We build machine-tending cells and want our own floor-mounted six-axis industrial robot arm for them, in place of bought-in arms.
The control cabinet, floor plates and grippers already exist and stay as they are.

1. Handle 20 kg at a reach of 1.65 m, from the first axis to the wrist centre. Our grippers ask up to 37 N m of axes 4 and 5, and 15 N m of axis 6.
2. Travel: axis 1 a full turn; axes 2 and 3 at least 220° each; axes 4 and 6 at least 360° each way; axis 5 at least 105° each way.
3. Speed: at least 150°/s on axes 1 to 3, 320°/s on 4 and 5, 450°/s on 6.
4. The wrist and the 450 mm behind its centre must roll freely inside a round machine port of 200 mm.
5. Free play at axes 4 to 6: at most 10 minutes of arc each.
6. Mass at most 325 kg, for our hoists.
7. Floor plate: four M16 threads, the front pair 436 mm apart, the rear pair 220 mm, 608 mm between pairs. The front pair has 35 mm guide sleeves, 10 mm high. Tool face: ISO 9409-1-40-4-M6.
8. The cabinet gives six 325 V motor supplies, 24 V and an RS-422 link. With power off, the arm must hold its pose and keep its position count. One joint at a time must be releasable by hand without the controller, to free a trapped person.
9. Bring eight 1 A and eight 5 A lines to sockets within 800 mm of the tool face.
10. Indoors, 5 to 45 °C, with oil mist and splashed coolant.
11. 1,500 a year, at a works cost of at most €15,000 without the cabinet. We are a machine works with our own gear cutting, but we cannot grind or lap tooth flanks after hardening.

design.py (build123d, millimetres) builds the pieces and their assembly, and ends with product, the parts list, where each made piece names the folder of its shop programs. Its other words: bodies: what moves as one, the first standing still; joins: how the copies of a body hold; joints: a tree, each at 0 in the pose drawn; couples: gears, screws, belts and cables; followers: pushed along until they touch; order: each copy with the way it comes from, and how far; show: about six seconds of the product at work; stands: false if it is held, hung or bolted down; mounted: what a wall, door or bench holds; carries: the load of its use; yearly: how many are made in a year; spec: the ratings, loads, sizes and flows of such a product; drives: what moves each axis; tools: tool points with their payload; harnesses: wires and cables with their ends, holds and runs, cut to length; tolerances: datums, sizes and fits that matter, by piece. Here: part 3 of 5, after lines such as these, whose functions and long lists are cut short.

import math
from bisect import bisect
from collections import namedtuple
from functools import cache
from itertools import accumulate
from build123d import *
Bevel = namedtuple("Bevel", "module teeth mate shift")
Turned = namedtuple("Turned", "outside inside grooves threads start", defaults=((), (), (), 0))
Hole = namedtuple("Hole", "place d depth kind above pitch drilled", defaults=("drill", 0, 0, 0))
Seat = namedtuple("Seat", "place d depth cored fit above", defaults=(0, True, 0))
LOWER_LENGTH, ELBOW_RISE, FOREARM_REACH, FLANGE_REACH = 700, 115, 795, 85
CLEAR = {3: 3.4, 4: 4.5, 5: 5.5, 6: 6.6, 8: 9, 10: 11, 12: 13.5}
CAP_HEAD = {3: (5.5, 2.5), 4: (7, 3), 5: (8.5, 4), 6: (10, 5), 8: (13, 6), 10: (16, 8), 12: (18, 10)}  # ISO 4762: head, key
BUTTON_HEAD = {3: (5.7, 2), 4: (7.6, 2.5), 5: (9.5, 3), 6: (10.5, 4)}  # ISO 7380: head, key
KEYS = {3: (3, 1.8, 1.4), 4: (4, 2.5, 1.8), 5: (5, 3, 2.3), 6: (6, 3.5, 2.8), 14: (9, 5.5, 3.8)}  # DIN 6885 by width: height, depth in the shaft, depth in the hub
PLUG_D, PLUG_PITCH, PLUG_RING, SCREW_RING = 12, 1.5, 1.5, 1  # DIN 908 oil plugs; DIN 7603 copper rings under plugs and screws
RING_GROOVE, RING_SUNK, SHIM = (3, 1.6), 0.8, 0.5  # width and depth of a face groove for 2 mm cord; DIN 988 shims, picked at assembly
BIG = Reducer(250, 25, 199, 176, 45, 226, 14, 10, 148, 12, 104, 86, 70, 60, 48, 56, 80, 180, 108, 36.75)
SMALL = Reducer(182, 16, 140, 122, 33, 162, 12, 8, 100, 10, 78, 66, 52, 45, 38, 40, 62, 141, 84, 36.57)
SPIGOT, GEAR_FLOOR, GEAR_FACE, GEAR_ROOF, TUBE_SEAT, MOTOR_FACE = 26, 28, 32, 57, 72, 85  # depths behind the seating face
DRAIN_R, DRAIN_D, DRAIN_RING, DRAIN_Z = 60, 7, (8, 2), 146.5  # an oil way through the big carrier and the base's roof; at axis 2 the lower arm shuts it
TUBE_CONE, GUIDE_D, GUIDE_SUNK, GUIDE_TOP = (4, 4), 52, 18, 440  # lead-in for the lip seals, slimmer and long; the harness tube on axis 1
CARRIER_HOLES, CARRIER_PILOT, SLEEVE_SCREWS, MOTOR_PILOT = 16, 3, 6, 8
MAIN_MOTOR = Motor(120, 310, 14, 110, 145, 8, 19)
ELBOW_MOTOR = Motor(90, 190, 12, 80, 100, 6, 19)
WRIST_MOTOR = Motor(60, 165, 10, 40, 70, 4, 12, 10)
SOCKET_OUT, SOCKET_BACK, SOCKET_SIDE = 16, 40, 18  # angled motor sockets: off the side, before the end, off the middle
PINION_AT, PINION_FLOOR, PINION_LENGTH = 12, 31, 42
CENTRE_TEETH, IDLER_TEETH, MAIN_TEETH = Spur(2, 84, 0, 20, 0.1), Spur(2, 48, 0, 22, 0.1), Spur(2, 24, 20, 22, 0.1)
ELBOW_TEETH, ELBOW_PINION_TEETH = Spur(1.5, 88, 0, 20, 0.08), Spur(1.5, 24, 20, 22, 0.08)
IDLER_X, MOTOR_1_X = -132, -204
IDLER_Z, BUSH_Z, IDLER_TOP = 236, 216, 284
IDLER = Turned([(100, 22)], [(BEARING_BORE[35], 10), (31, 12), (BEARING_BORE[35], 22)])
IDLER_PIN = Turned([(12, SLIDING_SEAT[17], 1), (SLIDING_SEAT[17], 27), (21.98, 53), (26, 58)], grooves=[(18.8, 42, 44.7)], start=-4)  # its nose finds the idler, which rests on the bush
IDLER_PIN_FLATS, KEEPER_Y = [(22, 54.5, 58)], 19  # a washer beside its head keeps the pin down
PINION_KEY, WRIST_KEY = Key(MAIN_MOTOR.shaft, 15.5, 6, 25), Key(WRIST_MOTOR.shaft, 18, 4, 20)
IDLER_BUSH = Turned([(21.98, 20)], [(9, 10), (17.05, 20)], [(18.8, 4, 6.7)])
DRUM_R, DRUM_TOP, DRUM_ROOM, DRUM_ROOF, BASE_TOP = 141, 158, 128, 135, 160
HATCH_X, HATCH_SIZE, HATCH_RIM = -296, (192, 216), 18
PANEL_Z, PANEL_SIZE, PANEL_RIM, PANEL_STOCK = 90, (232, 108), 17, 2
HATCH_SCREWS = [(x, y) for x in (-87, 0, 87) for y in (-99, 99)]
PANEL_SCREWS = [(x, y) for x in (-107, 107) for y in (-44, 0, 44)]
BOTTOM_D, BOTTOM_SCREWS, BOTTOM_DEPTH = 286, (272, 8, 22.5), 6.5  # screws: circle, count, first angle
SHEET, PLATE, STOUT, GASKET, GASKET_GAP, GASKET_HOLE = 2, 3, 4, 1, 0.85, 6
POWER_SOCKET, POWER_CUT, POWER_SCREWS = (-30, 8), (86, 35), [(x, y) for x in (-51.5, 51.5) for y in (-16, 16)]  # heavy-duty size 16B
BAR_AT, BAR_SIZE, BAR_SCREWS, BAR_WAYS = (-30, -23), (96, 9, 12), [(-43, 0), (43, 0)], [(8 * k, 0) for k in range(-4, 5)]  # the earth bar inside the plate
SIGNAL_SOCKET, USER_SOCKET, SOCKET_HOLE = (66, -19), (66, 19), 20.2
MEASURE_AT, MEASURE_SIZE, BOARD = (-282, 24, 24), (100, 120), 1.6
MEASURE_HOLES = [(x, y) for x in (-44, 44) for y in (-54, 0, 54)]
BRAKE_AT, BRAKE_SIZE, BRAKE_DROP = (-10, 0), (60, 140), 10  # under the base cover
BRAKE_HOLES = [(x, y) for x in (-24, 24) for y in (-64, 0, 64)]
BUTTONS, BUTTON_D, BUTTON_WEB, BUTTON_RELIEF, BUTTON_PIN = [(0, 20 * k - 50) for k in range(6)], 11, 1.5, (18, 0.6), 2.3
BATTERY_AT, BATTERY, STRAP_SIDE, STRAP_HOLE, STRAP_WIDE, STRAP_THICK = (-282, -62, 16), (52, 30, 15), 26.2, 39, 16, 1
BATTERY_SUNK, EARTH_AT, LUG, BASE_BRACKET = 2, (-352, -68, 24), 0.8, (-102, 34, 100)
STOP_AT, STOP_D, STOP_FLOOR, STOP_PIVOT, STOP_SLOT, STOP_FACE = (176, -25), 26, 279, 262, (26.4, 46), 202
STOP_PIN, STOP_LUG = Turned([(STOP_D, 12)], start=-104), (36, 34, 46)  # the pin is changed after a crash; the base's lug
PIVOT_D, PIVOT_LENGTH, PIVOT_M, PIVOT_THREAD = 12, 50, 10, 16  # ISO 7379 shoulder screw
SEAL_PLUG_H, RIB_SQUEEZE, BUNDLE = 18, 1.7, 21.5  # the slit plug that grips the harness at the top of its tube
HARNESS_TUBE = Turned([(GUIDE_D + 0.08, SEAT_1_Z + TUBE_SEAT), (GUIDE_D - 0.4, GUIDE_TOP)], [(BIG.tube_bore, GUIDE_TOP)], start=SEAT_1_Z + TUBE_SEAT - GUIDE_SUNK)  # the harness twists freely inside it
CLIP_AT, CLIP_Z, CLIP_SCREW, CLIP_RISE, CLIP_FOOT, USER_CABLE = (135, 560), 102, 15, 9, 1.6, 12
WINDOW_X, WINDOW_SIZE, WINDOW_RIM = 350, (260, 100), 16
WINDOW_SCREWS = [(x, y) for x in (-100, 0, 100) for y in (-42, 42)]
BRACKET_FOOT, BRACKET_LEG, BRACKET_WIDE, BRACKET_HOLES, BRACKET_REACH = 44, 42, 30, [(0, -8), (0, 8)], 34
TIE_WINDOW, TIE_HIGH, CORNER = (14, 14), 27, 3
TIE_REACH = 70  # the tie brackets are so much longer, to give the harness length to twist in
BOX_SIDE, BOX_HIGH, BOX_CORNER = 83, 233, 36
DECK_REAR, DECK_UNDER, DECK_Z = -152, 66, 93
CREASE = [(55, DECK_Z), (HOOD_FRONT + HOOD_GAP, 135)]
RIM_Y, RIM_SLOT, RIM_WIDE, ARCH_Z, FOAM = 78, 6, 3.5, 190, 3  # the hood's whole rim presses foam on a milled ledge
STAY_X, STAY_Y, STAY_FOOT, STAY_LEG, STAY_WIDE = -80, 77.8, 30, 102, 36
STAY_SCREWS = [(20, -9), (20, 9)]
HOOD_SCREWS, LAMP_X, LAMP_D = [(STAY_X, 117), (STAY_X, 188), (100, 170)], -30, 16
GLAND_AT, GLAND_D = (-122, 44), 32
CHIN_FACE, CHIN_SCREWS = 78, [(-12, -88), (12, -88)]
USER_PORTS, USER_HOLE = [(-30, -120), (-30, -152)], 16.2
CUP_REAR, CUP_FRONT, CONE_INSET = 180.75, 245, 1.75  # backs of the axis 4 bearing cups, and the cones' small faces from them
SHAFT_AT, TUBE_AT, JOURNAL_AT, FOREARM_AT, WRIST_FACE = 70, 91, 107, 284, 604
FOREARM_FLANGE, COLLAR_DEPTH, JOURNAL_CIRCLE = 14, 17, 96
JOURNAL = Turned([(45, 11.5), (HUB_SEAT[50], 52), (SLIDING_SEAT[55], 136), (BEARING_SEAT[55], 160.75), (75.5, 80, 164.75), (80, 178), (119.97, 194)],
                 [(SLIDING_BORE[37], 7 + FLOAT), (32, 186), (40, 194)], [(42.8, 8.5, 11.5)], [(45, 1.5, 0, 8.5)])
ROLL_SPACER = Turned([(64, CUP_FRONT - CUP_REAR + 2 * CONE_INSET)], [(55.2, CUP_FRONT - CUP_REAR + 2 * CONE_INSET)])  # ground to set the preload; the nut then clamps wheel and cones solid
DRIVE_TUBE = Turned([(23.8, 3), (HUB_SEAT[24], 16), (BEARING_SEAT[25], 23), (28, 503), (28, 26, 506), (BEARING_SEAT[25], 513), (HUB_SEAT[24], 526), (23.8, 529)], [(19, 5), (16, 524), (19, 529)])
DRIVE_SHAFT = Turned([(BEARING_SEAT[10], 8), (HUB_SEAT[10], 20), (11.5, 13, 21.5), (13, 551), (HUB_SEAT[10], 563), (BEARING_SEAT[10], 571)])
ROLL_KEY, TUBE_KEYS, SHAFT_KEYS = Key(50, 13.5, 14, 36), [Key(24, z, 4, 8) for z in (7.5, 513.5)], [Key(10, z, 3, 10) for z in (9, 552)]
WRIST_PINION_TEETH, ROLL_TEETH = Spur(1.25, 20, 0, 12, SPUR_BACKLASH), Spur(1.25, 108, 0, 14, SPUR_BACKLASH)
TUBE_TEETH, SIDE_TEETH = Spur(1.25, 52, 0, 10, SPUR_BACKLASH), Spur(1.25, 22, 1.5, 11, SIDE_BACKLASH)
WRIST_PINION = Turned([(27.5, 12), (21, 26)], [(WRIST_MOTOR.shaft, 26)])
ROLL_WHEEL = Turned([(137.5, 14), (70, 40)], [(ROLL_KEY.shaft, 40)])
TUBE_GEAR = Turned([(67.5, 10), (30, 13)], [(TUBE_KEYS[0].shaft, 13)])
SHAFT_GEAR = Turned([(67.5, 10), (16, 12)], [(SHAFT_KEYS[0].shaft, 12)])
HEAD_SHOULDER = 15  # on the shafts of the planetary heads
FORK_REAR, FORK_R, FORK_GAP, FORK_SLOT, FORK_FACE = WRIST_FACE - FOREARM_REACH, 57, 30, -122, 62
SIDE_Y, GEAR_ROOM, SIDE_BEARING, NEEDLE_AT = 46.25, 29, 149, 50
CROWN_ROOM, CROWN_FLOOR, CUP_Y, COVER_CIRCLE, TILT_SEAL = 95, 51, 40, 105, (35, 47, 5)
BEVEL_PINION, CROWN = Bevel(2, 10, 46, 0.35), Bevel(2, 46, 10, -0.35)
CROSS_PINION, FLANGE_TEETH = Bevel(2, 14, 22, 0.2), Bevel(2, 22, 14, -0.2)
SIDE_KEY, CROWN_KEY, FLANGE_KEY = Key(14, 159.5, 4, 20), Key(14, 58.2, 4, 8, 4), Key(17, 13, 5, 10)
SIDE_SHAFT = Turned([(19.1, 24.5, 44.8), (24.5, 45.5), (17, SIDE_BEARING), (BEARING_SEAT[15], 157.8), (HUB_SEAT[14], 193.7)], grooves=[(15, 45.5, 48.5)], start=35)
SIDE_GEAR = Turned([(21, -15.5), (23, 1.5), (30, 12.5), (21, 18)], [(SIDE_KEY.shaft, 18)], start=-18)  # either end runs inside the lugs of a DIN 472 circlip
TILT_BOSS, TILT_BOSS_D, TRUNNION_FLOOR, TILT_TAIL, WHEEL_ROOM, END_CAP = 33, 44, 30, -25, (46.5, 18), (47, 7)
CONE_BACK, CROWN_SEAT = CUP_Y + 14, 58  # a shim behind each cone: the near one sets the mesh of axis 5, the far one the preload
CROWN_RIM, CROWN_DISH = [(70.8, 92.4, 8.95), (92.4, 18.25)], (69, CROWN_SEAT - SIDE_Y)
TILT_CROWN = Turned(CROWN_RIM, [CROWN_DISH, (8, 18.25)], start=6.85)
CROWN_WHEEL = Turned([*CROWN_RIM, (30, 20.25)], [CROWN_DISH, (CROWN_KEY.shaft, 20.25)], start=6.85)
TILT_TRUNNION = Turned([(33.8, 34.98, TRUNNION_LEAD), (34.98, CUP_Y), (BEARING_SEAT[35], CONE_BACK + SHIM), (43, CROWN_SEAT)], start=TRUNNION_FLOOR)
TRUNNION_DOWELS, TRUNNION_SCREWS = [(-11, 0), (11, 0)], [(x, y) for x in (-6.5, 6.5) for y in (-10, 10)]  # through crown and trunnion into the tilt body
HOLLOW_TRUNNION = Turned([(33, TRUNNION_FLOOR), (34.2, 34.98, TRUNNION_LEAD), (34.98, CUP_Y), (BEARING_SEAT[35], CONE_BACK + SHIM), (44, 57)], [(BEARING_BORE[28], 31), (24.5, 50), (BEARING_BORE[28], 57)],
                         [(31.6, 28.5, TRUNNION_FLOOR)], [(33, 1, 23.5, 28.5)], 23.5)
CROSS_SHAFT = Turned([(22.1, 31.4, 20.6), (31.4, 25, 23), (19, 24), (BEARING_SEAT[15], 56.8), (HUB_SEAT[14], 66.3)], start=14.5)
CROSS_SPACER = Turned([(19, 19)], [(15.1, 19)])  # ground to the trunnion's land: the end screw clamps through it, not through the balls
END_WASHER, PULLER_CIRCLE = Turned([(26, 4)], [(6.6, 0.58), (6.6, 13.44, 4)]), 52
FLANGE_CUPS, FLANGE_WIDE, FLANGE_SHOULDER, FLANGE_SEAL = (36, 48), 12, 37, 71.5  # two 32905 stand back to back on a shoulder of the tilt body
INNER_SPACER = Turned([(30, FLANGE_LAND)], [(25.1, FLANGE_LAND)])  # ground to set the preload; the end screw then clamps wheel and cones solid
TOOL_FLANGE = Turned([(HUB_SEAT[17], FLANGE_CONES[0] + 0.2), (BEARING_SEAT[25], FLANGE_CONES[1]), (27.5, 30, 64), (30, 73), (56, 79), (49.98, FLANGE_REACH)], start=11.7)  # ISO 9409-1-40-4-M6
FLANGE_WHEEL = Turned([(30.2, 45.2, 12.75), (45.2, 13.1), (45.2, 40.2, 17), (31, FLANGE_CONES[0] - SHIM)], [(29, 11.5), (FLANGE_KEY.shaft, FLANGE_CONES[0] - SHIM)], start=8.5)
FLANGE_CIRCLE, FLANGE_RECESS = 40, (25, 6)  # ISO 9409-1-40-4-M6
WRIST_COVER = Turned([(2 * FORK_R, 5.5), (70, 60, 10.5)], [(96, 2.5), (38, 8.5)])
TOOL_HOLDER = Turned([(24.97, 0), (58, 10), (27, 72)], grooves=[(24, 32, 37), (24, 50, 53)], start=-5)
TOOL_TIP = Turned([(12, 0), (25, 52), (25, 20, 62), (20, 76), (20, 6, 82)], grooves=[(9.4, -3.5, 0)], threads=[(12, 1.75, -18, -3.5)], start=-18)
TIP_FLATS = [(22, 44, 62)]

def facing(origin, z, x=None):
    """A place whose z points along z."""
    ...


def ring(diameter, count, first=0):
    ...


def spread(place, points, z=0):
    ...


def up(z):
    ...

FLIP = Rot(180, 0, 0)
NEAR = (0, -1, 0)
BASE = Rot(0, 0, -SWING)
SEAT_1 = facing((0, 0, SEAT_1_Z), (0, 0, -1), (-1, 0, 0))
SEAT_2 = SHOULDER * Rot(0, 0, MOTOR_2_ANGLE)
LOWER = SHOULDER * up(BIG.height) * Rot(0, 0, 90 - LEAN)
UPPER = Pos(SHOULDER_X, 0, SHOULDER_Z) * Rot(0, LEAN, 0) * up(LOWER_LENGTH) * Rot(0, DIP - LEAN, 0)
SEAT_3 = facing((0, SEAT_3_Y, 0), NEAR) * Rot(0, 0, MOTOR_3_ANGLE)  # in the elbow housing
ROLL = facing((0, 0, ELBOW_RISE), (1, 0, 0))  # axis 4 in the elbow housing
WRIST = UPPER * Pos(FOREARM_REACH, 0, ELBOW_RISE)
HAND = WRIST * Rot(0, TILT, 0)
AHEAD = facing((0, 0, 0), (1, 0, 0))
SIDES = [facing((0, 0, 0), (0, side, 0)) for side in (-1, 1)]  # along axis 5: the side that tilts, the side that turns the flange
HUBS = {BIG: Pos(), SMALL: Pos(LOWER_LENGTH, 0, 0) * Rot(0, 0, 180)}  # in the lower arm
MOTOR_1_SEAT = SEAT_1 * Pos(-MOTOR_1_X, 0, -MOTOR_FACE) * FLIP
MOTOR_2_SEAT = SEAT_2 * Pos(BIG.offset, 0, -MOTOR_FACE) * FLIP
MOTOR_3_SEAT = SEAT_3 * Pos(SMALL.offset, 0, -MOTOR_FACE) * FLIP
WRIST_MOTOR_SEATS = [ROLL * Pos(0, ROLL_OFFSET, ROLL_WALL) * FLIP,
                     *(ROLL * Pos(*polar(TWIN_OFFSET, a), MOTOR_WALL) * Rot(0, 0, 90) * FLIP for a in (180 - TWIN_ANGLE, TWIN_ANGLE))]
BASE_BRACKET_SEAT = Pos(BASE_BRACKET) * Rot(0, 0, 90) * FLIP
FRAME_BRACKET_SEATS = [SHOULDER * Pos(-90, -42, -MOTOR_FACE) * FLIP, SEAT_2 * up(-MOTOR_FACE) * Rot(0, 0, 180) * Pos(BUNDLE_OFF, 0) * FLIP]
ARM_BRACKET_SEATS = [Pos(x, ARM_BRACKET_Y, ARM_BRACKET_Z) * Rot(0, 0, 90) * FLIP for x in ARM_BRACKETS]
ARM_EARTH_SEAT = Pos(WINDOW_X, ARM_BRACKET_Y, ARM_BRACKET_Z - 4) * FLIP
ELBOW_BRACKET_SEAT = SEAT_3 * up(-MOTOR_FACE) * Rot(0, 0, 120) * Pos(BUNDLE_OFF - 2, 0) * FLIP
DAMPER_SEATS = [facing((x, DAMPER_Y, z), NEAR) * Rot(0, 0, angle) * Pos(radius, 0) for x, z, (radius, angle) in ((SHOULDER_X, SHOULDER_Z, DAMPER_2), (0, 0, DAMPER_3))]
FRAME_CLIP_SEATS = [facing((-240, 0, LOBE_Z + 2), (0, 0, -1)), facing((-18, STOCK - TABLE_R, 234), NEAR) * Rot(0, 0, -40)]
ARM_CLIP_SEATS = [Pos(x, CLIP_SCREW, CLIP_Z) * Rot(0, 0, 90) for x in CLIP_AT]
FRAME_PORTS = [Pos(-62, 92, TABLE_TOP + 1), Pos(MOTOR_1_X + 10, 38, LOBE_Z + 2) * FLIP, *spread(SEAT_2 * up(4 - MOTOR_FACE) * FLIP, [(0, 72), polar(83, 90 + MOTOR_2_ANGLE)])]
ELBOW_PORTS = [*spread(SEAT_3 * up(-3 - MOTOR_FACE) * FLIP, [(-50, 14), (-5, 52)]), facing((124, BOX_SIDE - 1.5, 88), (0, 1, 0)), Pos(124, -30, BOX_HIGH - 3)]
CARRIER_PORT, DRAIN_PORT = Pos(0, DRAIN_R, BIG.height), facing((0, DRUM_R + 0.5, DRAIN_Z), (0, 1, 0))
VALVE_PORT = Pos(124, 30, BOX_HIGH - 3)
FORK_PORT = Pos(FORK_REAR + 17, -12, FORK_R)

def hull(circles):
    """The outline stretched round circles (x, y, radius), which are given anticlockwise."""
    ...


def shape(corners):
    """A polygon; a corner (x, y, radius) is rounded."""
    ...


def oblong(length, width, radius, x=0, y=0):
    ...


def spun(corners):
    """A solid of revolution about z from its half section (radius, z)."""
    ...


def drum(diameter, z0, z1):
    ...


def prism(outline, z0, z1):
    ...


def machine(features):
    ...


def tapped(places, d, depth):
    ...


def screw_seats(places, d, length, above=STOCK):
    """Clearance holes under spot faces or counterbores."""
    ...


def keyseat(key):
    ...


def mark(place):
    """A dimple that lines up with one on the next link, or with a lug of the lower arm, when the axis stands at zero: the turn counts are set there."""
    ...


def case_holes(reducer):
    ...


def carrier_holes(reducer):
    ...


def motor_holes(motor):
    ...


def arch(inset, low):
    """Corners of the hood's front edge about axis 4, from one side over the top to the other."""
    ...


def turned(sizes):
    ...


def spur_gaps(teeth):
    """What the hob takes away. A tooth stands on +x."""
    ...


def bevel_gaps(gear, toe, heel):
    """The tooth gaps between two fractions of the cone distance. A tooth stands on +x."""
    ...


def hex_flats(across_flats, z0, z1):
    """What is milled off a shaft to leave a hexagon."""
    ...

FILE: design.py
def keyway_reach(key):
    return key.shaft / 2 + KEYS[key.width][2]


def keyway(key):
    return prism(shape([(x, y * key.width / 2) for x, y in ((0, -1), (keyway_reach(key), -1), (keyway_reach(key), 1), (0, 1))]), -60, 60)


def tip_diameter(teeth):
    return teeth.module * (teeth.teeth + 2)


def centre_gear_blank(teeth, reducer):
    return Turned([(tip_diameter(teeth), teeth.width)], [(reducer.sleeve_pilot, teeth.width)])


def centre_gear_cuts(teeth, reducer):
    return screw_seats(spread(up(teeth.width - 7), ring(reducer.sleeve_circle, SLEEVE_SCREWS)), 6, teeth.width - 7, 7)


def centre_gear(teeth, reducer):
    with BuildPart() as gear:
        add(turned(centre_gear_blank(teeth, reducer)))
        add(spur_gaps(teeth), mode=Mode.SUBTRACT)
        machine(centre_gear_cuts(teeth, reducer))
    return gear.part


def make_centre_gear():
    return centre_gear(CENTRE_TEETH, BIG)


def make_elbow_gear():
    return centre_gear(ELBOW_TEETH, SMALL)


def pinion_blank(teeth):
    return Turned([(30, teeth.start), (tip_diameter(teeth), PINION_LENGTH)], [(MAIN_MOTOR.shaft, PINION_FLOOR), (25, PINION_LENGTH)])


def spur_gear(blank, teeth, key=None):
    """A turned blank with hobbed teeth and a broached keyway."""
    with BuildPart() as gear:
        add(turned(blank))
        add(spur_gaps(teeth), mode=Mode.SUBTRACT)
        if key:
            add(keyway(key), mode=Mode.SUBTRACT)
    return gear.part


def make_main_pinion():
    return spur_gear(pinion_blank(MAIN_TEETH), MAIN_TEETH, PINION_KEY)


def make_elbow_pinion():
    return spur_gear(pinion_blank(ELBOW_PINION_TEETH), ELBOW_PINION_TEETH, PINION_KEY)


def make_idler_gear():
    return spur_gear(IDLER, IDLER_TEETH)


def make_wrist_pinion():
    return spur_gear(WRIST_PINION, WRIST_PINION_TEETH, WRIST_KEY)


def make_roll_wheel():
    return spur_gear(ROLL_WHEEL, ROLL_TEETH, ROLL_KEY)


def make_tube_gear():
    return spur_gear(TUBE_GEAR, TUBE_TEETH, TUBE_KEYS[0])


def make_shaft_gear():
    return spur_gear(SHAFT_GEAR, TUBE_TEETH, SHAFT_KEYS[0])


def make_side_gear():
    return spur_gear(SIDE_GEAR, SIDE_TEETH, SIDE_KEY)


def shaft(sizes, cuts=(), flats=(), others=()):
    """A turned piece with what is drilled, milled or broached afterwards."""
    with BuildPart() as piece:
        add(turned(sizes))
        if cuts:
            machine(cuts)
        if flats or others:
            add([*(hex_flats(*f) for f in flats), *others], mode=Mode.SUBTRACT)
    return piece.part


def end_of(sizes):
    return sizes.outside[-1][-1]


IDLER_PIN_CUTS = [Hole(up(IDLER_PIN.start) * FLIP, 8, 21, "tap")]
STOP_PIN_CUTS = [Hole(facing((STOP_D / 2, 0, 0), (1, 0, 0)), PIVOT_D + 0.2, STOP_D + 1)]
JOURNAL_CUTS = [*screw_seats(spread(up(end_of(JOURNAL) - 7.5) * FLIP, ring(JOURNAL_CIRCLE, 8, 22.5)), 8, 7.5, 8.5), keyseat(ROLL_KEY)]
DRIVE_TUBE_CUTS, DRIVE_SHAFT_CUTS = ([keyseat(key) for key in keys] for keys in (TUBE_KEYS, SHAFT_KEYS))
SIDE_SHAFT_CUTS = [Hole(up(end_of(SIDE_SHAFT)), 6, 12, "tap"), keyseat(SIDE_KEY)]
CROSS_SHAFT_CUTS = [Hole(up(end_of(CROSS_SHAFT)), 6, 14, "tap"), keyseat(CROWN_KEY)]
CROWN_WHEEL_CUTS = tapped(spread(up(CROWN_RIM[1][1]), ring(PULLER_CIRCLE, 2, 90)), 6, 9)  # for a puller, when its shim is changed
TILT_TRUNNION_CUTS, TILT_CROWN_CUTS = ([*(Hole(p, 8, deep, "ream") for p in spread(up(top), TRUNNION_DOWELS)), *(Hole(p, CLEAR[6], deep) for p in spread(up(top), TRUNNION_SCREWS))]
                                       for top, deep in ((CROWN_SEAT, CROWN_SEAT - TRUNNION_FLOOR + 0.2), (end_of(TILT_CROWN), 7)))
HOLLOW_TRUNNION_CUTS = [Hole(p, 3, 3) for p in spread(up(end_of(HOLLOW_TRUNNION)), ring(39, 4))]  # for a pin spanner
TOOL_FLANGE_CUTS = [*(Hole(p, 6, 14, "tap", drilled=15.6) for p in spread(up(FLANGE_REACH), ring(FLANGE_CIRCLE, 4, 45))), Hole(Pos(FLANGE_CIRCLE / 2, 0, FLANGE_REACH), 6, 7, "ream"),
                    Seat(up(FLANGE_REACH), *FLANGE_RECESS), Hole(up(TOOL_FLANGE.start) * FLIP, 6, 14, "tap"), keyseat(FLANGE_KEY),
                    mark(facing((-TOOL_FLANGE.outside[4][0] / 2, 0, TOOL_FLANGE.outside[4][1] - 3), (-1, 0, 0)))]
TOOL_HOLDER_CUTS = [*(Hole(p, CLEAR[6], 11) for p in spread(FLIP, ring(FLANGE_CIRCLE, 4, 45))), Hole(Pos(FLANGE_CIRCLE / 2, 0) * FLIP, 6, 5.5, "ream"), Hole(up(end_of(TOOL_HOLDER)), 12, 21, "tap")]
WRIST_COVER_CUTS = [f for p in spread(up(WRIST_COVER.outside[0][1]), ring(COVER_CIRCLE, 6, 30)) for f in (Hole(p, CLEAR[3], 6), Hole(p, 6.72, 0, "sink"))]


def make_idler_pin():
    return shaft(IDLER_PIN, IDLER_PIN_CUTS, IDLER_PIN_FLATS)


def make_idler_bush():
    return shaft(IDLER_BUSH)


def cable_tube_sizes(reducer):
    r, end, (slimmer, long) = reducer, reducer.height - 1, TUBE_CONE
    socket = [(GUIDE_D, GUIDE_SUNK - TUBE_SEAT)] if r is BIG else []
    return Turned([(r.tube + 0.07, 2 - GEAR_ROOF), (r.tube, end - long), (r.tube, r.tube - slimmer, end)], [*socket, (r.tube_bore, end)], start=-TUBE_SEAT)


def make_harness_tube():
    return shaft(HARNESS_TUBE)


def make_cable_tube():
    return shaft(cable_tube_sizes(BIG))


def make_elbow_tube():
    return shaft(cable_tube_sizes(SMALL))


def make_stop_pin():
    return shaft(STOP_PIN, STOP_PIN_CUTS)


def make_journal():
    return shaft(JOURNAL, JOURNAL_CUTS)


def make_drive_tube():
    return shaft(DRIVE_TUBE, DRIVE_TUBE_CUTS)


def make_drive_shaft():
    return shaft(DRIVE_SHAFT, DRIVE_SHAFT_CUTS)


def make_side_shaft():
    return shaft(SIDE_SHAFT, SIDE_SHAFT_CUTS, others=bevel_gaps(BEVEL_PINION, 0.7, 1.02))


def make_crown_wheel():
    return shaft(CROWN_WHEEL, CROWN_WHEEL_CUTS, others=[keyway(CROWN_KEY), *bevel_gaps(CROWN, 0.7, 1.06)])


def make_tilt_crown():
    return shaft(TILT_CROWN, TILT_CROWN_CUTS, others=bevel_gaps(CROWN, 0.7, 1.06))


def make_flange_wheel():
    return shaft(FLANGE_WHEEL, others=[keyway(FLANGE_KEY), *bevel_gaps(FLANGE_TEETH, 0.6, 1.06)])


def make_tilt_trunnion():
    return shaft(TILT_TRUNNION, TILT_TRUNNION_CUTS)


def make_hollow_trunnion():
    return shaft(HOLLOW_TRUNNION, HOLLOW_TRUNNION_CUTS)


def make_cross_shaft():
    return shaft(CROSS_SHAFT, CROSS_SHAFT_CUTS, others=bevel_gaps(CROSS_PINION, 0.58, 1.06))


def make_cross_spacer():
    return shaft(CROSS_SPACER)


def make_roll_spacer():
    return shaft(ROLL_SPACER)


def make_tool_flange():
    return shaft(TOOL_FLANGE, TOOL_FLANGE_CUTS)


def make_end_washer():
    return shaft(END_WASHER)


def make_inner_spacer():
    return shaft(INNER_SPACER)


def make_wrist_cover():
    return shaft(WRIST_COVER, WRIST_COVER_CUTS)


def make_tool_holder():
    return shaft(TOOL_HOLDER, TOOL_HOLDER_CUTS)


def make_tool_tip():
    return shaft(TOOL_TIP, flats=TIP_FLATS)


# ================================================================ sheet pieces, gaskets and boards
def pierced(outline, *groups):
    """A flat with groups of round holes (diameter, points) or of cut-outs."""
    with BuildSketch() as flat:
        add(outline)
        for group in groups:
            if isinstance(group, tuple):
                with Locations(*group[1]):
                    Circle(group[0] / 2, mode=Mode.SUBTRACT)
            else:
                add(group, mode=Mode.SUBTRACT)
    return flat.sketch


def plate(flat, thick):
    with BuildPart() as piece:
        extrude(flat, thick)
    return piece.part


def make_bottom_plate():
    return plate(pierced(oblong(BOTTOM_D, BOTTOM_D, BOTTOM_D / 2), (CLEAR[5], ring(*BOTTOM_SCREWS))), SHEET)


def make_bottom_gasket():
    return plate(pierced(oblong(BOTTOM_D, BOTTOM_D, BOTTOM_D / 2), (2 * DRUM_ROOM, [(0, 0)]), (GASKET_HOLE, ring(*BOTTOM_SCREWS))), GASKET)


def make_base_cover():
    moved = lambda points: [(x + BRAKE_AT[0], y + BRAKE_AT[1]) for x, y in points]
    return plate(pierced(oblong(*HATCH_SIZE, 12), (CLEAR[5], HATCH_SCREWS), (CLEAR[3], moved(BRAKE_HOLES)), (BUTTON_D, moved(BUTTONS))), PLATE)


def rim_gasket(size, rim, screws):
    return plate(pierced(oblong(*size, 12), (GASKET_HOLE, screws), oblong(size[0] - 2 * rim, size[1] - 2 * rim, 12)), GASKET)


def make_cover_gasket():
    return rim_gasket(HATCH_SIZE, HATCH_RIM, HATCH_SCREWS)


def make_panel_gasket():
    return rim_gasket(PANEL_SIZE, PANEL_RIM, PANEL_SCREWS)


def connector_plate_flat():
    return pierced(oblong(*PANEL_SIZE, 12), (CLEAR[5], PANEL_SCREWS), oblong(*POWER_CUT, 2, *POWER_SOCKET), (SOCKET_HOLE, [SIGNAL_SOCKET, USER_SOCKET]))


PANEL_TAPS = [Hole(p, 4, STOUT + 2, "tap") for p in spread(Pos(*POWER_SOCKET, STOUT), POWER_SCREWS) + spread(Pos(*BAR_AT, STOUT), BAR_SCREWS)]


def make_connector_plate():
    with BuildPart() as panel:
        extrude(connector_plate_flat(), STOUT)
        machine(PANEL_TAPS)
    return panel.part


def make_arm_cover():
    return plate(pierced(oblong(*WINDOW_SIZE, 24), (CLEAR[5], WINDOW_SCREWS)), SHEET)


def make_wrist_gasket():
    return plate(pierced(oblong(2 * FORK_R, 2 * FORK_R, FORK_R), (CROWN_ROOM + 1, [(0, 0)]), (CLEAR[3], ring(COVER_CIRCLE, 6, 30))), GASKET)


def hood_gasket_corners():  # a U round the deck's edge
    rear, front = DECK_REAR + 2, CREASE[0][0]
    half = [(rear, BOX_SIDE - 1, 2), (front, BOX_SIDE - 1), (front, RIM_Y), (rear + 5, RIM_Y, 12)]
    return [*half, *((x, -y, *radius) for x, y, *radius in half[::-1])][::-1]


def make_hood_gasket():
    return plate(shape(hood_gasket_corners()), FOAM)


def hood_strip_corners():  # up each crease, butted against the gasket and the seal
    long, half = math.dist(*CREASE), (BOX_SIDE - 1 - RIM_Y) / 2
    return [(0, -half), (long, -half), (long, half), (0, half)]


def make_hood_strip():
    return plate(shape(hood_strip_corners()), FOAM)


def hood_seal_corners():  # over the front arch
    low = CREASE[1][1] + FOAM / 2
    return arch(0, low) + arch(RIM_WIDE, low)[::-1]


def make_hood_seal():
    return plate(shape(hood_seal_corners()), FOAM)


def angle(foot, leg, wide, thick):
    """An angle of sheet: the foot lies on z = 0 toward +x, the leg stands on x = 0."""
    section = shape([(0, 0, 2 * thick), (foot, 0), (foot, thick), (thick, thick, thick), (thick, leg), (0, leg)])
    with BuildPart() as bent:
        extrude(Plane.XZ * section, wide / 2, both=True)
        fillet(bent.edges().filter_by(Axis.X).group_by(Axis.Z)[-1] + bent.edges().filter_by(Axis.Z).group_by(Axis.X)[-1], CORNER)
    return bent.part


def tie_angle(longer, thick):
    with BuildPart() as bracket:
        add(angle(BRACKET_FOOT, BRACKET_LEG + longer, BRACKET_WIDE, thick))
        machine([Hole(p, CLEAR[5], thick) for p in spread(Pos(BRACKET_REACH, 0, thick), BRACKET_HOLES)])
        extrude(Plane.YZ * oblong(*TIE_WINDOW, 2, 0, TIE_HIGH + longer), thick, mode=Mode.SUBTRACT)
    return bracket.part


def make_harness_bracket():
    return tie_angle(0, SHEET)


def make_tie_bracket():
    return tie_angle(TIE_REACH, PLATE)


STAY_TAPS = [Hole(facing((0, 0, z - DECK_Z), (-1, 0, 0)), 4, STOUT + 2, "tap") for _, z in HOOD_SCREWS[:2]]


def make_hood_stay():
    with BuildPart() as stay:
        add(angle(STAY_FOOT, STAY_LEG, STAY_WIDE, STOUT))
        machine([*(Hole(p, CLEAR[5], STOUT) for p in spread(up(STOUT), STAY_SCREWS)), *STAY_TAPS])
    return stay.part


def make_socket_bracket():
    (y, z), (_, low) = USER_PORTS
    top = CHIN_SCREWS[0][1] + 7
    outline = shape([(y - 22, low - 16, 8), (y + 22, low - 16, 8), (y + 22, z, 10), (22, top - 16, 5), (22, top, 5), (y - 22, top, 8)])
    return plate(pierced(outline, (CLEAR[6], CHIN_SCREWS), (USER_HOLE, USER_PORTS)), STOUT)


def make_battery_strap():
    t, side, high, end = STRAP_THICK, STRAP_SIDE, BATTERY[2] - BATTERY_SUNK, STRAP_HOLE + 7
    half = [(side, high, t), (side, 0, 2 * t), (end, 0), (end, t), (side + t, t, t), (side + t, high + t, 2 * t)]
    with BuildPart() as strap:
        extrude(Plane.XZ * shape([*half, *((-c[0], *c[1:]) for c in half[::-1])]), STRAP_WIDE / 2, both=True)
        machine([Hole(p, CLEAR[4], t) for p in spread(up(t), ring(2 * STRAP_HOLE, 2))])
    return strap.part


def make_measurement_board():
    return plate(pierced(oblong(*MEASURE_SIZE, 3), (3.2, MEASURE_HOLES)), BOARD)


def make_brake_board():
    return plate(pierced(oblong(*BRAKE_SIZE, 3), (3.2, BRAKE_HOLES)), BOARD)


# ================================================================ bought units and standard parts
def hexagon(across_flats):
    return shape(ring(across_flats / math.cos(math.radians(30)), 6))


def octagon(side, corner):
    h = side / 2
    return shape([(h, corner - h), (h, h - corner), (h - corner, h), (corner - h, h), (-h, h - corner), (-h, corner - h), (corner - h, -h), (h - corner, -h)])


def shank(d, length):
    tip = min(0.1 * d, 0.6)
    return [(0, -length), (d / 2 - tip, -length), (d / 2, tip - length)]


@cache
def make_cap_screw(d, length):
    head, key = CAP_HEAD[d]
    with BuildPart() as screw:
        add(spun([*shank(d, length), (d / 2, 0), (head / 2, 0), (head / 2, 0.9 * d), (head / 2 - 0.1 * d, d), (0, d)]))
        extrude(up(d) * hexagon(key), -0.55 * d, mode=Mode.SUBTRACT)
    return screw.part

@cache
def make_button_screw(d, length):
    head, key = BUTTON_HEAD[d]
    with BuildPart() as screw:
        add(spun([*shank(d, length), (d / 2, 0), (head / 2, 0), (head / 2, 0.08 * d), (0.41 * head, 0.38 * d, 0.5 * d), (0.62 * key, 0.55 * d), (0, 0.55 * d)]))
        extrude(up(0.55 * d) * hexagon(key), -0.35 * d, mode=Mode.SUBTRACT)
    return screw.part


@cache
def make_countersunk_screw(d, length):
    with BuildPart() as screw:
        add(spun([*shank(d, length), (d / 2, -0.62 * d), (1.12 * d, 0), (0, 0)]))
        extrude(hexagon(BUTTON_HEAD[d][1]), -0.4 * d, mode=Mode.SUBTRACT)
    return screw.part


def make_shoulder_screw():  # without its two grinding reliefs
    with BuildPart() as screw:
        add(spun([*shank(PIVOT_M, PIVOT_LENGTH + PIVOT_THREAD), (PIVOT_M / 2, -PIVOT_LENGTH), (PIVOT_D / 2, -PIVOT_LENGTH), (PIVOT_D / 2, 0), (9, 0), (9, 8.2), (8.2, 9), (0, 9)]))
        extrude(up(9) * hexagon(6), -4.9, mode=Mode.SUBTRACT)
    return screw.part


@cache
def make_washer(bore, outside, thick):
    with BuildPart() as washer:
        add(spun([(bore / 2, 0), (outside / 2, 0), (outside / 2, thick), (bore / 2, thick)]))
    return washer.part


@cache
def make_dowel(d, length):
    with BuildPart() as pin:
        add(turned(Turned([(d, length)])))
    return pin.part


@cache
def make_key(sizes):
    with BuildPart() as key:
        with BuildSketch():
            SlotOverall(sizes.length, sizes.width)
        extrude(amount=KEYS[sizes.width][0])
    return key.part


@cache
def make_o_ring(bore, cord):
    with BuildPart() as o_ring:
        Torus((bore + cord) / 2, cord / 2)
    return o_ring.part


def make_laid_o_ring(circles):
    """As it lies in its groove."""
    path = hull(circles).wire()
    with BuildPart() as o_ring:
        with BuildSketch(Plane(path @ 0, z_dir=path % 0)):
            Circle(1)
        sweep(path=path)
    return o_ring.part


@cache
def make_lip_seal(bore, outside, width):
    r, h, w = bore / 2, (outside - bore) / 2, width
    case = [(0.93, 0), (1, 0.1), (1, 0.9), (0.93, 1), (0.72, 1), (0.72, 0.28)]
    lip = [(0.3, 0.28), (0.3, 0.95), (0.23, 0.95), (0, 0.72), (0.2, 0.28), (0.22, 0)]
    with BuildPart() as seal:
        add(spun([*((r + a * h, b * w) for a, b in case), *((r + a * w, b * w) for a, b in lip)]))
    return seal.part


@cache
def make_inner_ring(bore, outside, width):  # with its balls, drawn as one ring
    r, h = bore / 2, (outside - bore) / 2
    with BuildPart() as inner:
        add(spun([(r, 0.3), (r + 0.3, 0), (r + 0.3 * h, 0), (r + 0.3 * h, 0.25 * width), (r + 0.75 * h, 0.25 * width), (r + 0.75 * h, 0.75 * width),
                  (r + 0.3 * h, 0.75 * width), (r + 0.3 * h, width), (r + 0.3, width), (r, width - 0.3)]))
    return inner.part


@cache
def make_outer_ring(bore, outside, width):
    r, h, play = outside / 2, (outside - bore) / 2, 0.04
    with BuildPart() as outer:
        add(spun([(r - 0.3 * h, 0), (r - 0.3, 0), (r, 0.3), (r, width - 0.3), (r - 0.3, width), (r - 0.3 * h, width), (r - 0.55 * h, 0.75 * width + play),
                  (r - 0.25 * h + play, 0.75 * width + play), (r - 0.25 * h + play, 0.25 * width - play), (r - 0.55 * h, 0.25 * width - play)]))
    return outer.part


def raceway(bore, outside, z):
    return bore / 2 + 0.29 * (outside - bore) + 0.25 * z


@cache
def make_taper_cup(bore, outside, width):
    wide = 0.8 * width
    with BuildPart() as cup:
        add(spun([(raceway(bore, outside, 0) + 0.04, 0), (outside / 2, 0, 1), (outside / 2, wide), (raceway(bore, outside, wide) + 0.04, wide)]))
    return cup.part


@cache
def make_taper_cone(bore, outside, width, flush=False, corner=0.8):  # with its rollers, drawn as one ring
    low, high, rib = 0 if flush else width / 13, 0.84 * width, bore / 2 + 0.24 * (outside - bore)
    with BuildPart() as cone:
        add(spun([(bore / 2, low), (raceway(bore, outside, low), low), (raceway(bore, outside, high), high), (rib, high), (rib, width), (bore / 2, width, corner)]))
    return cone.part


def make_end_cap():
    r, wide = END_CAP[0] / 2, END_CAP[1]
    with BuildPart() as cap:
        add(spun([(0, 0), (r, 0, 0.5), (r, wide - 0.8), (r - 0.2, wide), (r - 1.8, wide), (r - 1.8, 1.5), (0, 1.5)]))
    return cap.part


def make_needle_cup():
    with BuildPart() as cup:
        add(spun([(9.3, 0), (12.5, 0, 0.4), (12.5, 16, 0.4), (9.3, 16), (9.3, 14.5), (10.54, 14.5), (10.54, 1.5), (9.3, 1.5)]))
    return cup.part


def make_needles():  # drawn as one ring
    with BuildPart() as needles:
        add(spun([(8.5, 1.55), (10.5, 1.55), (10.5, 14.45), (8.5, 14.45)]))
    return needles.part


@cache
def make_circlip(bore, outside, thick):  # without the eyes for the pliers
    with BuildPart() as clip:
        with BuildSketch():
            Circle(outside / 2)
            Circle(bore / 2, mode=Mode.SUBTRACT)
            Rectangle(outside, 3.6, align=(Align.MIN, Align.CENTER), mode=Mode.SUBTRACT)
        extrude(amount=thick)
    return clip.part


def make_lock_nut():
    with BuildPart() as nut:  # DIN 981 KM9
        add(spun([(22.5, 0), (32.5, 0), (32.5, 7.5), (28, 10), (22.5, 10)]))
        with PolarLocations(32.5, 4):
            Box(5, 6, 30, mode=Mode.SUBTRACT)
    return nut.part


def make_oil_plug():
    with BuildPart() as plug:
        add(spun([*shank(PLUG_D, 12), (PLUG_D / 2, 0), (8.5, 0), (8.5, 2.5), (8, 3), (0, 3)]))
        extrude(up(3) * hexagon(6), -7, mode=Mode.SUBTRACT)
    return plug.part


def make_drain_plug():  # its thread's taper is left off
    with BuildPart() as plug:
        add(spun([*shank(10, 8), (5, -0.6), (4.4, 0), (0, 0)]))
        extrude(hexagon(5), -4, mode=Mode.SUBTRACT)
    return plug.part


def make_relief_valve():
    with BuildPart() as valve:
        add(spun([*shank(PLUG_D, 12), (PLUG_D / 2, 0), (7, 0), (7, 9, 2), (0, 9)]))
        extrude(hexagon(17), 5)
        add(drum(5, -12, 3), mode=Mode.SUBTRACT)
    return valve.part


def make_lamp_plug():
    with BuildPart() as plug:
        add(spun([(0, -5), (LAMP_D / 2 - 0.6, -5), (LAMP_D / 2 + 0.4, -3.2), (LAMP_D / 2, -3), (LAMP_D / 2, 0), (11, 0), (11, 3, 2), (0, 3)]))
        add(drum(LAMP_D - 2.4, -5, 1), mode=Mode.SUBTRACT)
    return plug.part


def make_gland():
    with BuildPart() as gland:
        add(spun([*shank(GLAND_D, 10), (GLAND_D / 2, 26, 4), (0, 26)]))
        extrude(hexagon(36), 5)
        extrude(up(9) * hexagon(36), 11)
        add(drum(14, -10, 26), mode=Mode.SUBTRACT)
    return gland.part


def make_sealing_plug():
    """Slit on one side; its collar rests on the tube, and its two ribs are drawn as they stand before the tube squeezes them."""
    r, h = BIG.tube_bore / 2, SEAL_PLUG_H
    ribs = [c for z in (h / 4, 3 * h / 4) for c in ((r - 1.5, z - 3), (r + RIB_SQUEEZE, z - 0.5), (r + RIB_SQUEEZE, z + 0.5), (r - 1.5, z + 3))]
    with BuildPart() as plug:
        add(spun([(BUNDLE / 2, 0, 4), (r - 1.5, 0), *ribs, (r - 1.5, h), (r + 3, h), (r + 3, h + 3, 1), (BUNDLE / 2, h + 3, 4)]))
        extrude(oblong(2 * r, 0.2, 0.05, r), 2 * h, mode=Mode.SUBTRACT)
    return plug.part


def make_p_clip():
    """The screw is at the origin; the cable runs along y."""
    with BuildPart() as clip:
        extrude(oblong(CLIP_SCREW + 8, 15, 2, 4 - CLIP_SCREW / 2), CLIP_FOOT)
        with Locations(Pos(-CLIP_SCREW, 0, CLIP_RISE) * Rot(90, 0, 0)):
            Cylinder(CLIP_RISE - 0.2, 17)
            Cylinder(USER_CABLE / 2, 17, mode=Mode.SUBTRACT)
        Cylinder(3.2, 10, mode=Mode.SUBTRACT)
    return clip.part


def make_standoff():
    with BuildPart() as post:
        extrude(hexagon(5.5), BRAKE_DROP)
        Cylinder(1.5, 4 * BRAKE_DROP, mode=Mode.SUBTRACT)
    return post.part


def make_battery():
    with BuildPart() as pack:
        Box(*BATTERY, align=(Align.CENTER, Align.CENTER, Align.MIN))
        fillet(pack.edges(), 3)
    return pack.part


def make_power_socket():
    with BuildPart() as socket:
        extrude(oblong(113, 43, 4), 4)
        extrude(oblong(93, 43, 5), 29)
        extrude(oblong(POWER_CUT[0] - 2, POWER_CUT[1] - 1, 2), -14)
        extrude(up(29) * oblong(85, 36, 3), -8, mode=Mode.SUBTRACT)
        with Locations(up(21)), GridLocations(8.5, 7.5, 8, 4):
            Cylinder(1.4, 12, mode=Mode.SUBTRACT)
        with Locations(*spread(Plane.XZ.location, [(-24, 14), (24, 14)])):
            Cylinder(3, 53)
        with Locations(*POWER_SCREWS):
            Cylinder(CLEAR[4] / 2, 8, mode=Mode.SUBTRACT)
    return socket.part


def make_earth_bar():
    long, wide, high = BAR_SIZE
    with BuildPart() as bar:
        extrude(oblong(long, wide, 0.5), high)
        add([facing((x, -wide / 2, high - 4), NEAR) * drum(5.5, 0, 4) for x, _ in BAR_WAYS])
        machine([*(Hole(p, CLEAR[4], high) for p in spread(up(high), BAR_SCREWS)), *(Hole(p, 5, high - 1, "flat") for p in spread(up(high), BAR_WAYS))])
    return bar.part


def make_round_socket(thread, coupling):
    with BuildPart() as socket:
        r, c = thread / 2, coupling / 2
        add(spun([(0, -13), (r, -13), (r, 0), (c + 2, 0), (c + 2, 4), (c, 4), (c, thread), (c - 2, thread), (c - 2, 0.3 * thread), (c - 3.5, 0.3 * thread), (c - 3.5, thread), (0, thread)]))
    return socket.part


def make_socket_nut(thread):
    with BuildPart() as nut:
        extrude(hexagon(thread + 4), 4)
        Cylinder(thread / 2, 10, mode=Mode.SUBTRACT)
    return nut.part


def main_bearings(r, play):
    """Where the carrier runs in the case: two rows of balls, drawn as ribs."""
    a, b = r.carrier / 2 + play, r.carrier / 2 + 4 + play
    rows = (-14, r.height - 18)
    return [c for z in rows for c in ((a, z - 4 - play), (b, z - 2 - play), (b, z + 2 + play), (a, z + 4 + play))]


@cache
def make_reducer_case(r):
    spigot, front = r.spigot / 2 - 0.015, r.height - CARRIER_PILOT - 1
    with BuildPart() as case:
        add(spun([(r.carrier / 2 + 0.05, -SPIGOT), (spigot - 1, -SPIGOT), (spigot, 2 - SPIGOT), (spigot, -10), (spigot - 2.4, -10), (spigot - 2.4, -6), (spigot, -6), (spigot, 0),
                  (r.flange / 2, 0), (r.flange / 2, r.thick, 1.5), (spigot, r.thick), (spigot, front, 1.5), (r.carrier / 2 + 0.05, front), *main_bearings(r, 0.05)[::-1]]))
        with Locations(*case_holes(r)):
            Cylinder(CLEAR[r.case_m] / 2, 2 * r.thick, mode=Mode.SUBTRACT)
    return case.part


def sleeve_bearing(r, play):
    a = r.sleeve / 2 + play
    return [(a, -16 - play), (a + 3, -16 - play), (a + 3, -6 + play), (a, -6 + play), (a, 4 + play)]


@cache
def make_reducer_carrier(r):
    rim, bore, seal = r.carrier / 2 - 0.015, r.tube / 2 + 1, r.seal / 2
    with BuildPart() as carrier:
        add(spun([(r.sleeve / 2 + 0.05, 2 - SPIGOT), (rim, 2 - SPIGOT), *main_bearings(r, -0.015), (rim, r.height - 0.6), (rim - 0.6, r.height), (seal, r.height),
                  (seal, r.height - 11), (bore, r.height - 11), (bore, 4.05), *sleeve_bearing(r, 0.05)[::-1]]))
        with Locations(*spread(up(r.height), carrier_holes(r))):
            Cylinder(r.carrier_m / 2, 4 * r.carrier_m, mode=Mode.SUBTRACT)
        if r is BIG:
            with Locations(CARRIER_PORT):
                Cylinder(DRAIN_D / 2, 2 * (r.height + SPIGOT), mode=Mode.SUBTRACT)
                Cylinder(DRAIN_RING[0] / 2 + DRAIN_RING[1], 2 * RING_GROOVE[1], mode=Mode.SUBTRACT)
    return carrier.part


@cache
def make_reducer_input(r):
    bore, pilot = r.tube / 2 + 1.5, r.sleeve_pilot / 2 - 0.01
    with BuildPart() as sleeve:
        add(spun([(bore, -GEAR_FACE - 6), (pilot, -GEAR_FACE - 6, 0.6), (pilot, -GEAR_FACE), (r.sleeve / 2, -GEAR_FACE), *sleeve_bearing(r, 0), (bore, 4)]))
        with Locations(*spread(up(-GEAR_FACE), ring(r.sleeve_circle, SLEEVE_SCREWS))):
            Cylinder(3, 30, mode=Mode.SUBTRACT)
    return sleeve.part


def rotor_section(m, play):
    """Resolver, brake disc, rear bearing, magnets and front bearing on one shaft, from the rear end on."""
    r, long = m.shaft / 2 + 3 + play, m.length
    lands = [(0.2, -0.94, -0.9), (0.33, -0.82, -0.79), (0.22, -0.72, -0.67), (0.28, -0.63, -0.44 if m.head else -0.16), (0.22, *((-0.41, -0.36) if m.head else (-0.1, -0.04)))]
    corners = [(0, -0.95 * long - play), (r, -0.95 * long - play)]
    for wide, z0, z1 in lands:
        corners += [(r, z0 * long - play), (wide * m.side + play, z0 * long - play), (wide * m.side + play, z1 * long + play), (r, z1 * long + play)]
    return corners


def motor_sockets(m):
    """Mouths of the power and the resolver socket; z is the way a plug comes out."""
    if m.head:
        return [facing((m.side / 2 + 6, y, -78), (0, 0, -1), (0, 1, 0)) for y in (-8.5, 8.5)]
    if m is ELBOW_MOTOR:
        return [Pos(m.side / 2 + SOCKET_OUT, y, -SOCKET_BACK - 24) * FLIP for y in (-SOCKET_SIDE, SOCKET_SIDE)]
    return [Pos(m.side / 2 + SOCKET_OUT, y, SOCKET_BACK + 14 - m.length) for y in (-SOCKET_SIDE, SOCKET_SIDE)]


@cache
def make_servo_case(m):
    pilot, cap = m.pilot / 2 - 0.015, 0.26 * m.length
    with BuildPart() as case:
        extrude(oblong(m.side, m.side, 11), -m.flange)
        with BuildSketch():
            add(octagon(m.side, 0.2 * m.side))
            with Locations(*ring(m.circle + 4, 4, 45)):
                Circle(0.135 * m.side, mode=Mode.SUBTRACT)
            with PolarLocations(m.side / 2, 4), Locations((0, -0.17 * m.side), (0, 0.17 * m.side)):
                Rectangle(4, 0.07 * m.side, mode=Mode.SUBTRACT)
        extrude(amount=cap - m.length)
        extrude(up(cap - m.length) * octagon(m.side, 0.3 * m.side if m is ELBOW_MOTOR else 0.23 * m.side), -cap)
        chamfer(case.edges().group_by(Axis.Z)[0], 2)
        extrude(up(0.1 * m.length - m.length) * (oblong(150, 150, 5) - oblong(0.8 * m.side, 0.8 * m.side, 20)), 1, mode=Mode.SUBTRACT)
        add([p * spun([(0, 0), (4.5, 0), (4.5, 3, 1.5), (2, 3), (2, 1), (0, 1)]) for p in spread(up(-m.length) * FLIP, ring(0.82 * m.side, 4, 45))])  # the end cover's screws
        add(spun([(0, 0), (pilot, 0), (pilot, 2), (pilot - 2, 2), (pilot - 2, 5.3), (pilot, 5.3), (pilot, MOTOR_PILOT - 1), (pilot - 0.6, MOTOR_PILOT), (0, MOTOR_PILOT)]))
        for mouth, d in zip(motor_sockets(m), (23, 12)):
            add(mouth * Pos(-3, 0) * prism(oblong(28, d + 3, 5), -40, -14))
            add(mouth * spun([(0, -14), (d / 2, -14), (d / 2, 0), (d / 2 - 1.5, 0), (d / 2 - 1.5, -12), (d / 2 - 3, -12), (d / 2 - 3, 0), (0, 0)]))
        add(spun([*rotor_section(m, 0.05), (m.shaft / 2 + 3.05, 20), (0, 20)]), mode=Mode.SUBTRACT)
        with Locations(*motor_holes(m)):
            Cylinder(CLEAR[m.screw] / 2, 2 * m.flange, mode=Mode.SUBTRACT)
    return case.part


@cache
def make_servo_rotor(m):
    end = PINION_AT + PINION_FLOOR - 0.5
    with BuildPart() as rotor:
        add(spun([*rotor_section(m, 0), (m.shaft / 2 + 3, PINION_AT), (m.shaft / 2, PINION_AT), (m.shaft / 2, end, 0.6), (3, end), (3, end - 16), (0, end - 16)]))
        machine([keyseat(PINION_KEY)])
    return rotor.part


def head_section(play):
    """The planet carrier in its bearings."""
    return [(0, -46 - play), (21 + play, -46 - play), (21 + play, -24 + play), (10 + play, -24 + play), (10 + play, -12 - play), (15 + play, -12 - play), (15 + play, play), (8.5 + play, play)]


@cache
def make_wrist_motor(m):
    pilot = m.pilot / 2 - 0.015
    with BuildPart() as case:
        extrude(oblong(m.side, m.side, 6), -m.flange)
        add(drum(m.side - 1, -50, 0))
        extrude(up(-50) * octagon(m.side, 17), 50 - m.length)
        chamfer(case.edges().group_by(Axis.Z)[0], 1.5)
        add(spun([(0, 0), (pilot, 0), (pilot, 3), (pilot - 1.6, 3), (pilot - 1.6, 5.7), (pilot, 5.7), (pilot, 10), (pilot - 0.6, 11), (0, 11)]))
        extrude(up(-78) * oblong(16, 37, 2, m.side / 2 + 4.5), 18)
        for mouth, size in zip(motor_sockets(m), ((14.4, 10.2), (16.5, 7.5))):
            add(mouth * prism(oblong(*size, 0.3), -10, 1), mode=Mode.SUBTRACT)
        add(spun([*rotor_section(m, 0.05), (m.shaft / 2 + 3.05, -46), (0, -46)]), mode=Mode.SUBTRACT)
        add(spun([*head_section(0.05), (8.55, 20), (0, 20)]), mode=Mode.SUBTRACT)
        with Locations(*motor_holes(m)):
            Cylinder(CLEAR[m.screw] / 2, 2 * m.flange, mode=Mode.SUBTRACT)
    return case.part


def make_wrist_rotor(m):
    with BuildPart() as rotor:
        add(spun([*rotor_section(m, 0), (m.shaft / 2 + 3, -46.5), (0, -46.5)]))
    return rotor.part


def make_head_shaft():
    r, end = WRIST_MOTOR.shaft / 2, HEAD_SHOULDER + end_of(WRIST_PINION) - 0.3
    with BuildPart() as shaft:
        add(spun([*head_section(0), (8.5, HEAD_SHOULDER), (r, HEAD_SHOULDER), (r, end, 0.5), (2, end), (2, end - 10), (0, end - 10)]))
        machine([keyseat(WRIST_KEY)])
    return shaft.part


# ================================================================ where the drives and gears stand
def way(place, sign=1):
    """A place's z as a direction."""
    return [round(sign * v, 6) for v in place.z_axis.direction]


def point(place, x=0, y=0, z=0):
    return [round(v, 3) for v in (place * Pos(x, y, z)).position]


Mesh = namedtuple("Mesh", "place ratio")


def meshed(driver, driver_gear, place, gear, tooth=0):
    """A gear's place, turned so that its teeth fit the driver's, and how fast it then turns about its own z."""
    a, b, za, zb = Plane(driver), Plane(place), driver_gear.teeth, gear.teeth
    contact = a.origin + a.z_dir * zb + b.z_dir * za if isinstance(gear, Bevel) else a.origin + (b.origin - a.origin) * za / (za + zb)
    angles = [math.degrees(math.atan2(local.Y, local.X)) for local in (a.to_local_coords(contact), b.to_local_coords(contact))]
    sense = math.copysign(1, a.z_dir.cross(contact - a.origin).dot(b.z_dir.cross(contact - b.origin)))
    return Mesh(place * Rot(0, 0, angles[1] + (180 + 360 * tooth - sense * angles[0] * za) / zb), sense * za / zb)


REDUCERS = [SEAT_1, SEAT_2, UPPER * SEAT_3]
CARRIERS = [BASE * SEAT_1, *(LOWER * hub * up(-r.height) for r, hub in HUBS.items())]
CENTRE_GEARS = [seat * up(-GEAR_FACE) * FLIP for seat in REDUCERS]
MOTORS = [MOTOR_1_SEAT * FLIP * Rot(0, 0, 180), MOTOR_2_SEAT * FLIP * Rot(0, 0, 90), UPPER * MOTOR_3_SEAT * FLIP * Rot(0, 0, -90), *(UPPER * seat * FLIP for seat in WRIST_MOTOR_SEATS)]
IDLER_MESH = meshed(CENTRE_GEARS[0], CENTRE_TEETH, Pos(IDLER_X, 0, IDLER_Z), IDLER_TEETH)
PINIONS = [meshed(IDLER_MESH.place, IDLER_TEETH, MOTORS[0] * up(PINION_AT), MAIN_TEETH), meshed(CENTRE_GEARS[1], CENTRE_TEETH, MOTORS[1] * up(PINION_AT), MAIN_TEETH),
           meshed(CENTRE_GEARS[2], ELBOW_TEETH, MOTORS[2] * up(PINION_AT), ELBOW_PINION_TEETH)]
AXIS_4, AXIS_6 = UPPER * ROLL, HAND * AHEAD
CHEEKS, TRUNNIONS = [WRIST * side for side in SIDES], [HAND * side for side in SIDES]
CROSS = meshed(AXIS_6, FLANGE_TEETH, TRUNNIONS[1], CROSS_PINION, 10)  # timed so that the teeth of tube gear and shaft gear stand in line
CROWNS = [TRUNNIONS[0] * up(SIDE_Y), CROSS.place * up(SIDE_Y)]
SIDE_SHAFTS = [meshed(crown, CROWN, WRIST * facing((0, y, 0), (-1, 0, 0)), BEVEL_PINION) for crown, y in zip(CROWNS, (-SIDE_Y, SIDE_Y))]
SIDE_GEAR_AT, SIDE_END = SIDE_BEARING + 9 - SIDE_GEAR.start, SIDE_BEARING + 9 - 2 * SIDE_GEAR.start
SIDE_GEARS = [SIDE_SHAFTS[0].place * up(SIDE_GEAR_AT), SIDE_SHAFTS[1].place * up(SIDE_GEAR_AT) * FLIP]
TUBE, SHAFT = (meshed(side.place, SIDE_TEETH, AXIS_4 * up(at), TUBE_TEETH) for side, at in zip(SIDE_SHAFTS, (TUBE_AT, SHAFT_AT)))
JOURNAL_PLACE = AXIS_4 * up(JOURNAL_AT)
HEADS = [meshed(wheel, teeth, motor, WRIST_PINION_TEETH) for wheel, teeth, motor in zip((AXIS_4, TUBE.place, SHAFT.place), (ROLL_TEETH, TUBE_TEETH, TUBE_TEETH), MOTORS[3:])]
HEAD_END = HEAD_SHOULDER + end_of(WRIST_PINION)
ROLL_BEARINGS = [AXIS_4 * up(CUP_FRONT), AXIS_4 * up(CUP_REAR) * FLIP]
IDLER_BEARINGS = [Pos(IDLER_X, 0, IDLER_Z + z) for z in (IDLER.inside[1][1], 0)]
TUBE_BEARINGS = [JOURNAL_PLACE, AXIS_4 * up(WRIST_FACE - 7)]
SHAFT_BEARINGS = [AXIS_4 * up(SHAFT_AT), AXIS_4 * up(WRIST_FACE + GEAR_ROOM)]
CROSS_BEARINGS = [TRUNNIONS[1] * up(z) for z in (CROSS_SHAFT.outside[2][1], HOLLOW_TRUNNION.inside[1][1])]
FLANGE_BEARINGS = [AXIS_6 * up(FLANGE_CUPS[0]) * FLIP, AXIS_6 * up(FLANGE_CUPS[1])]
END_WASHERS = [CROWNS[1] * up(end_of(CROWN_WHEEL)), AXIS_6 * up(FLANGE_WHEEL.inside[0][1]) * FLIP]
# Axes 1 to 4 each have their own oil, with a fill and a drain plug; 5 and 6 share the wrist's, which is turned over to drain. The forearm between is dry.
OIL_PORTS = [*FRAME_PORTS, *(UPPER * p for p in ELBOW_PORTS), WRIST * FORK_PORT, UPPER * VALVE_PORT]
BRACKET_SEATS, TIE_SEATS = [BASE * BASE_BRACKET_SEAT, *(LOWER * p for p in ARM_BRACKET_SEATS)], [*FRAME_BRACKET_SEATS, UPPER * ELBOW_BRACKET_SEAT]
CLIP_SEATS = [*FRAME_CLIP_SEATS, *(LOWER * p for p in ARM_CLIP_SEATS)]
EARTH_SEATS = [BASE * Pos(EARTH_AT), LOWER * ARM_EARTH_SEAT]
DAMPERS = [DAMPER_SEATS[0], UPPER * DAMPER_SEATS[1]]
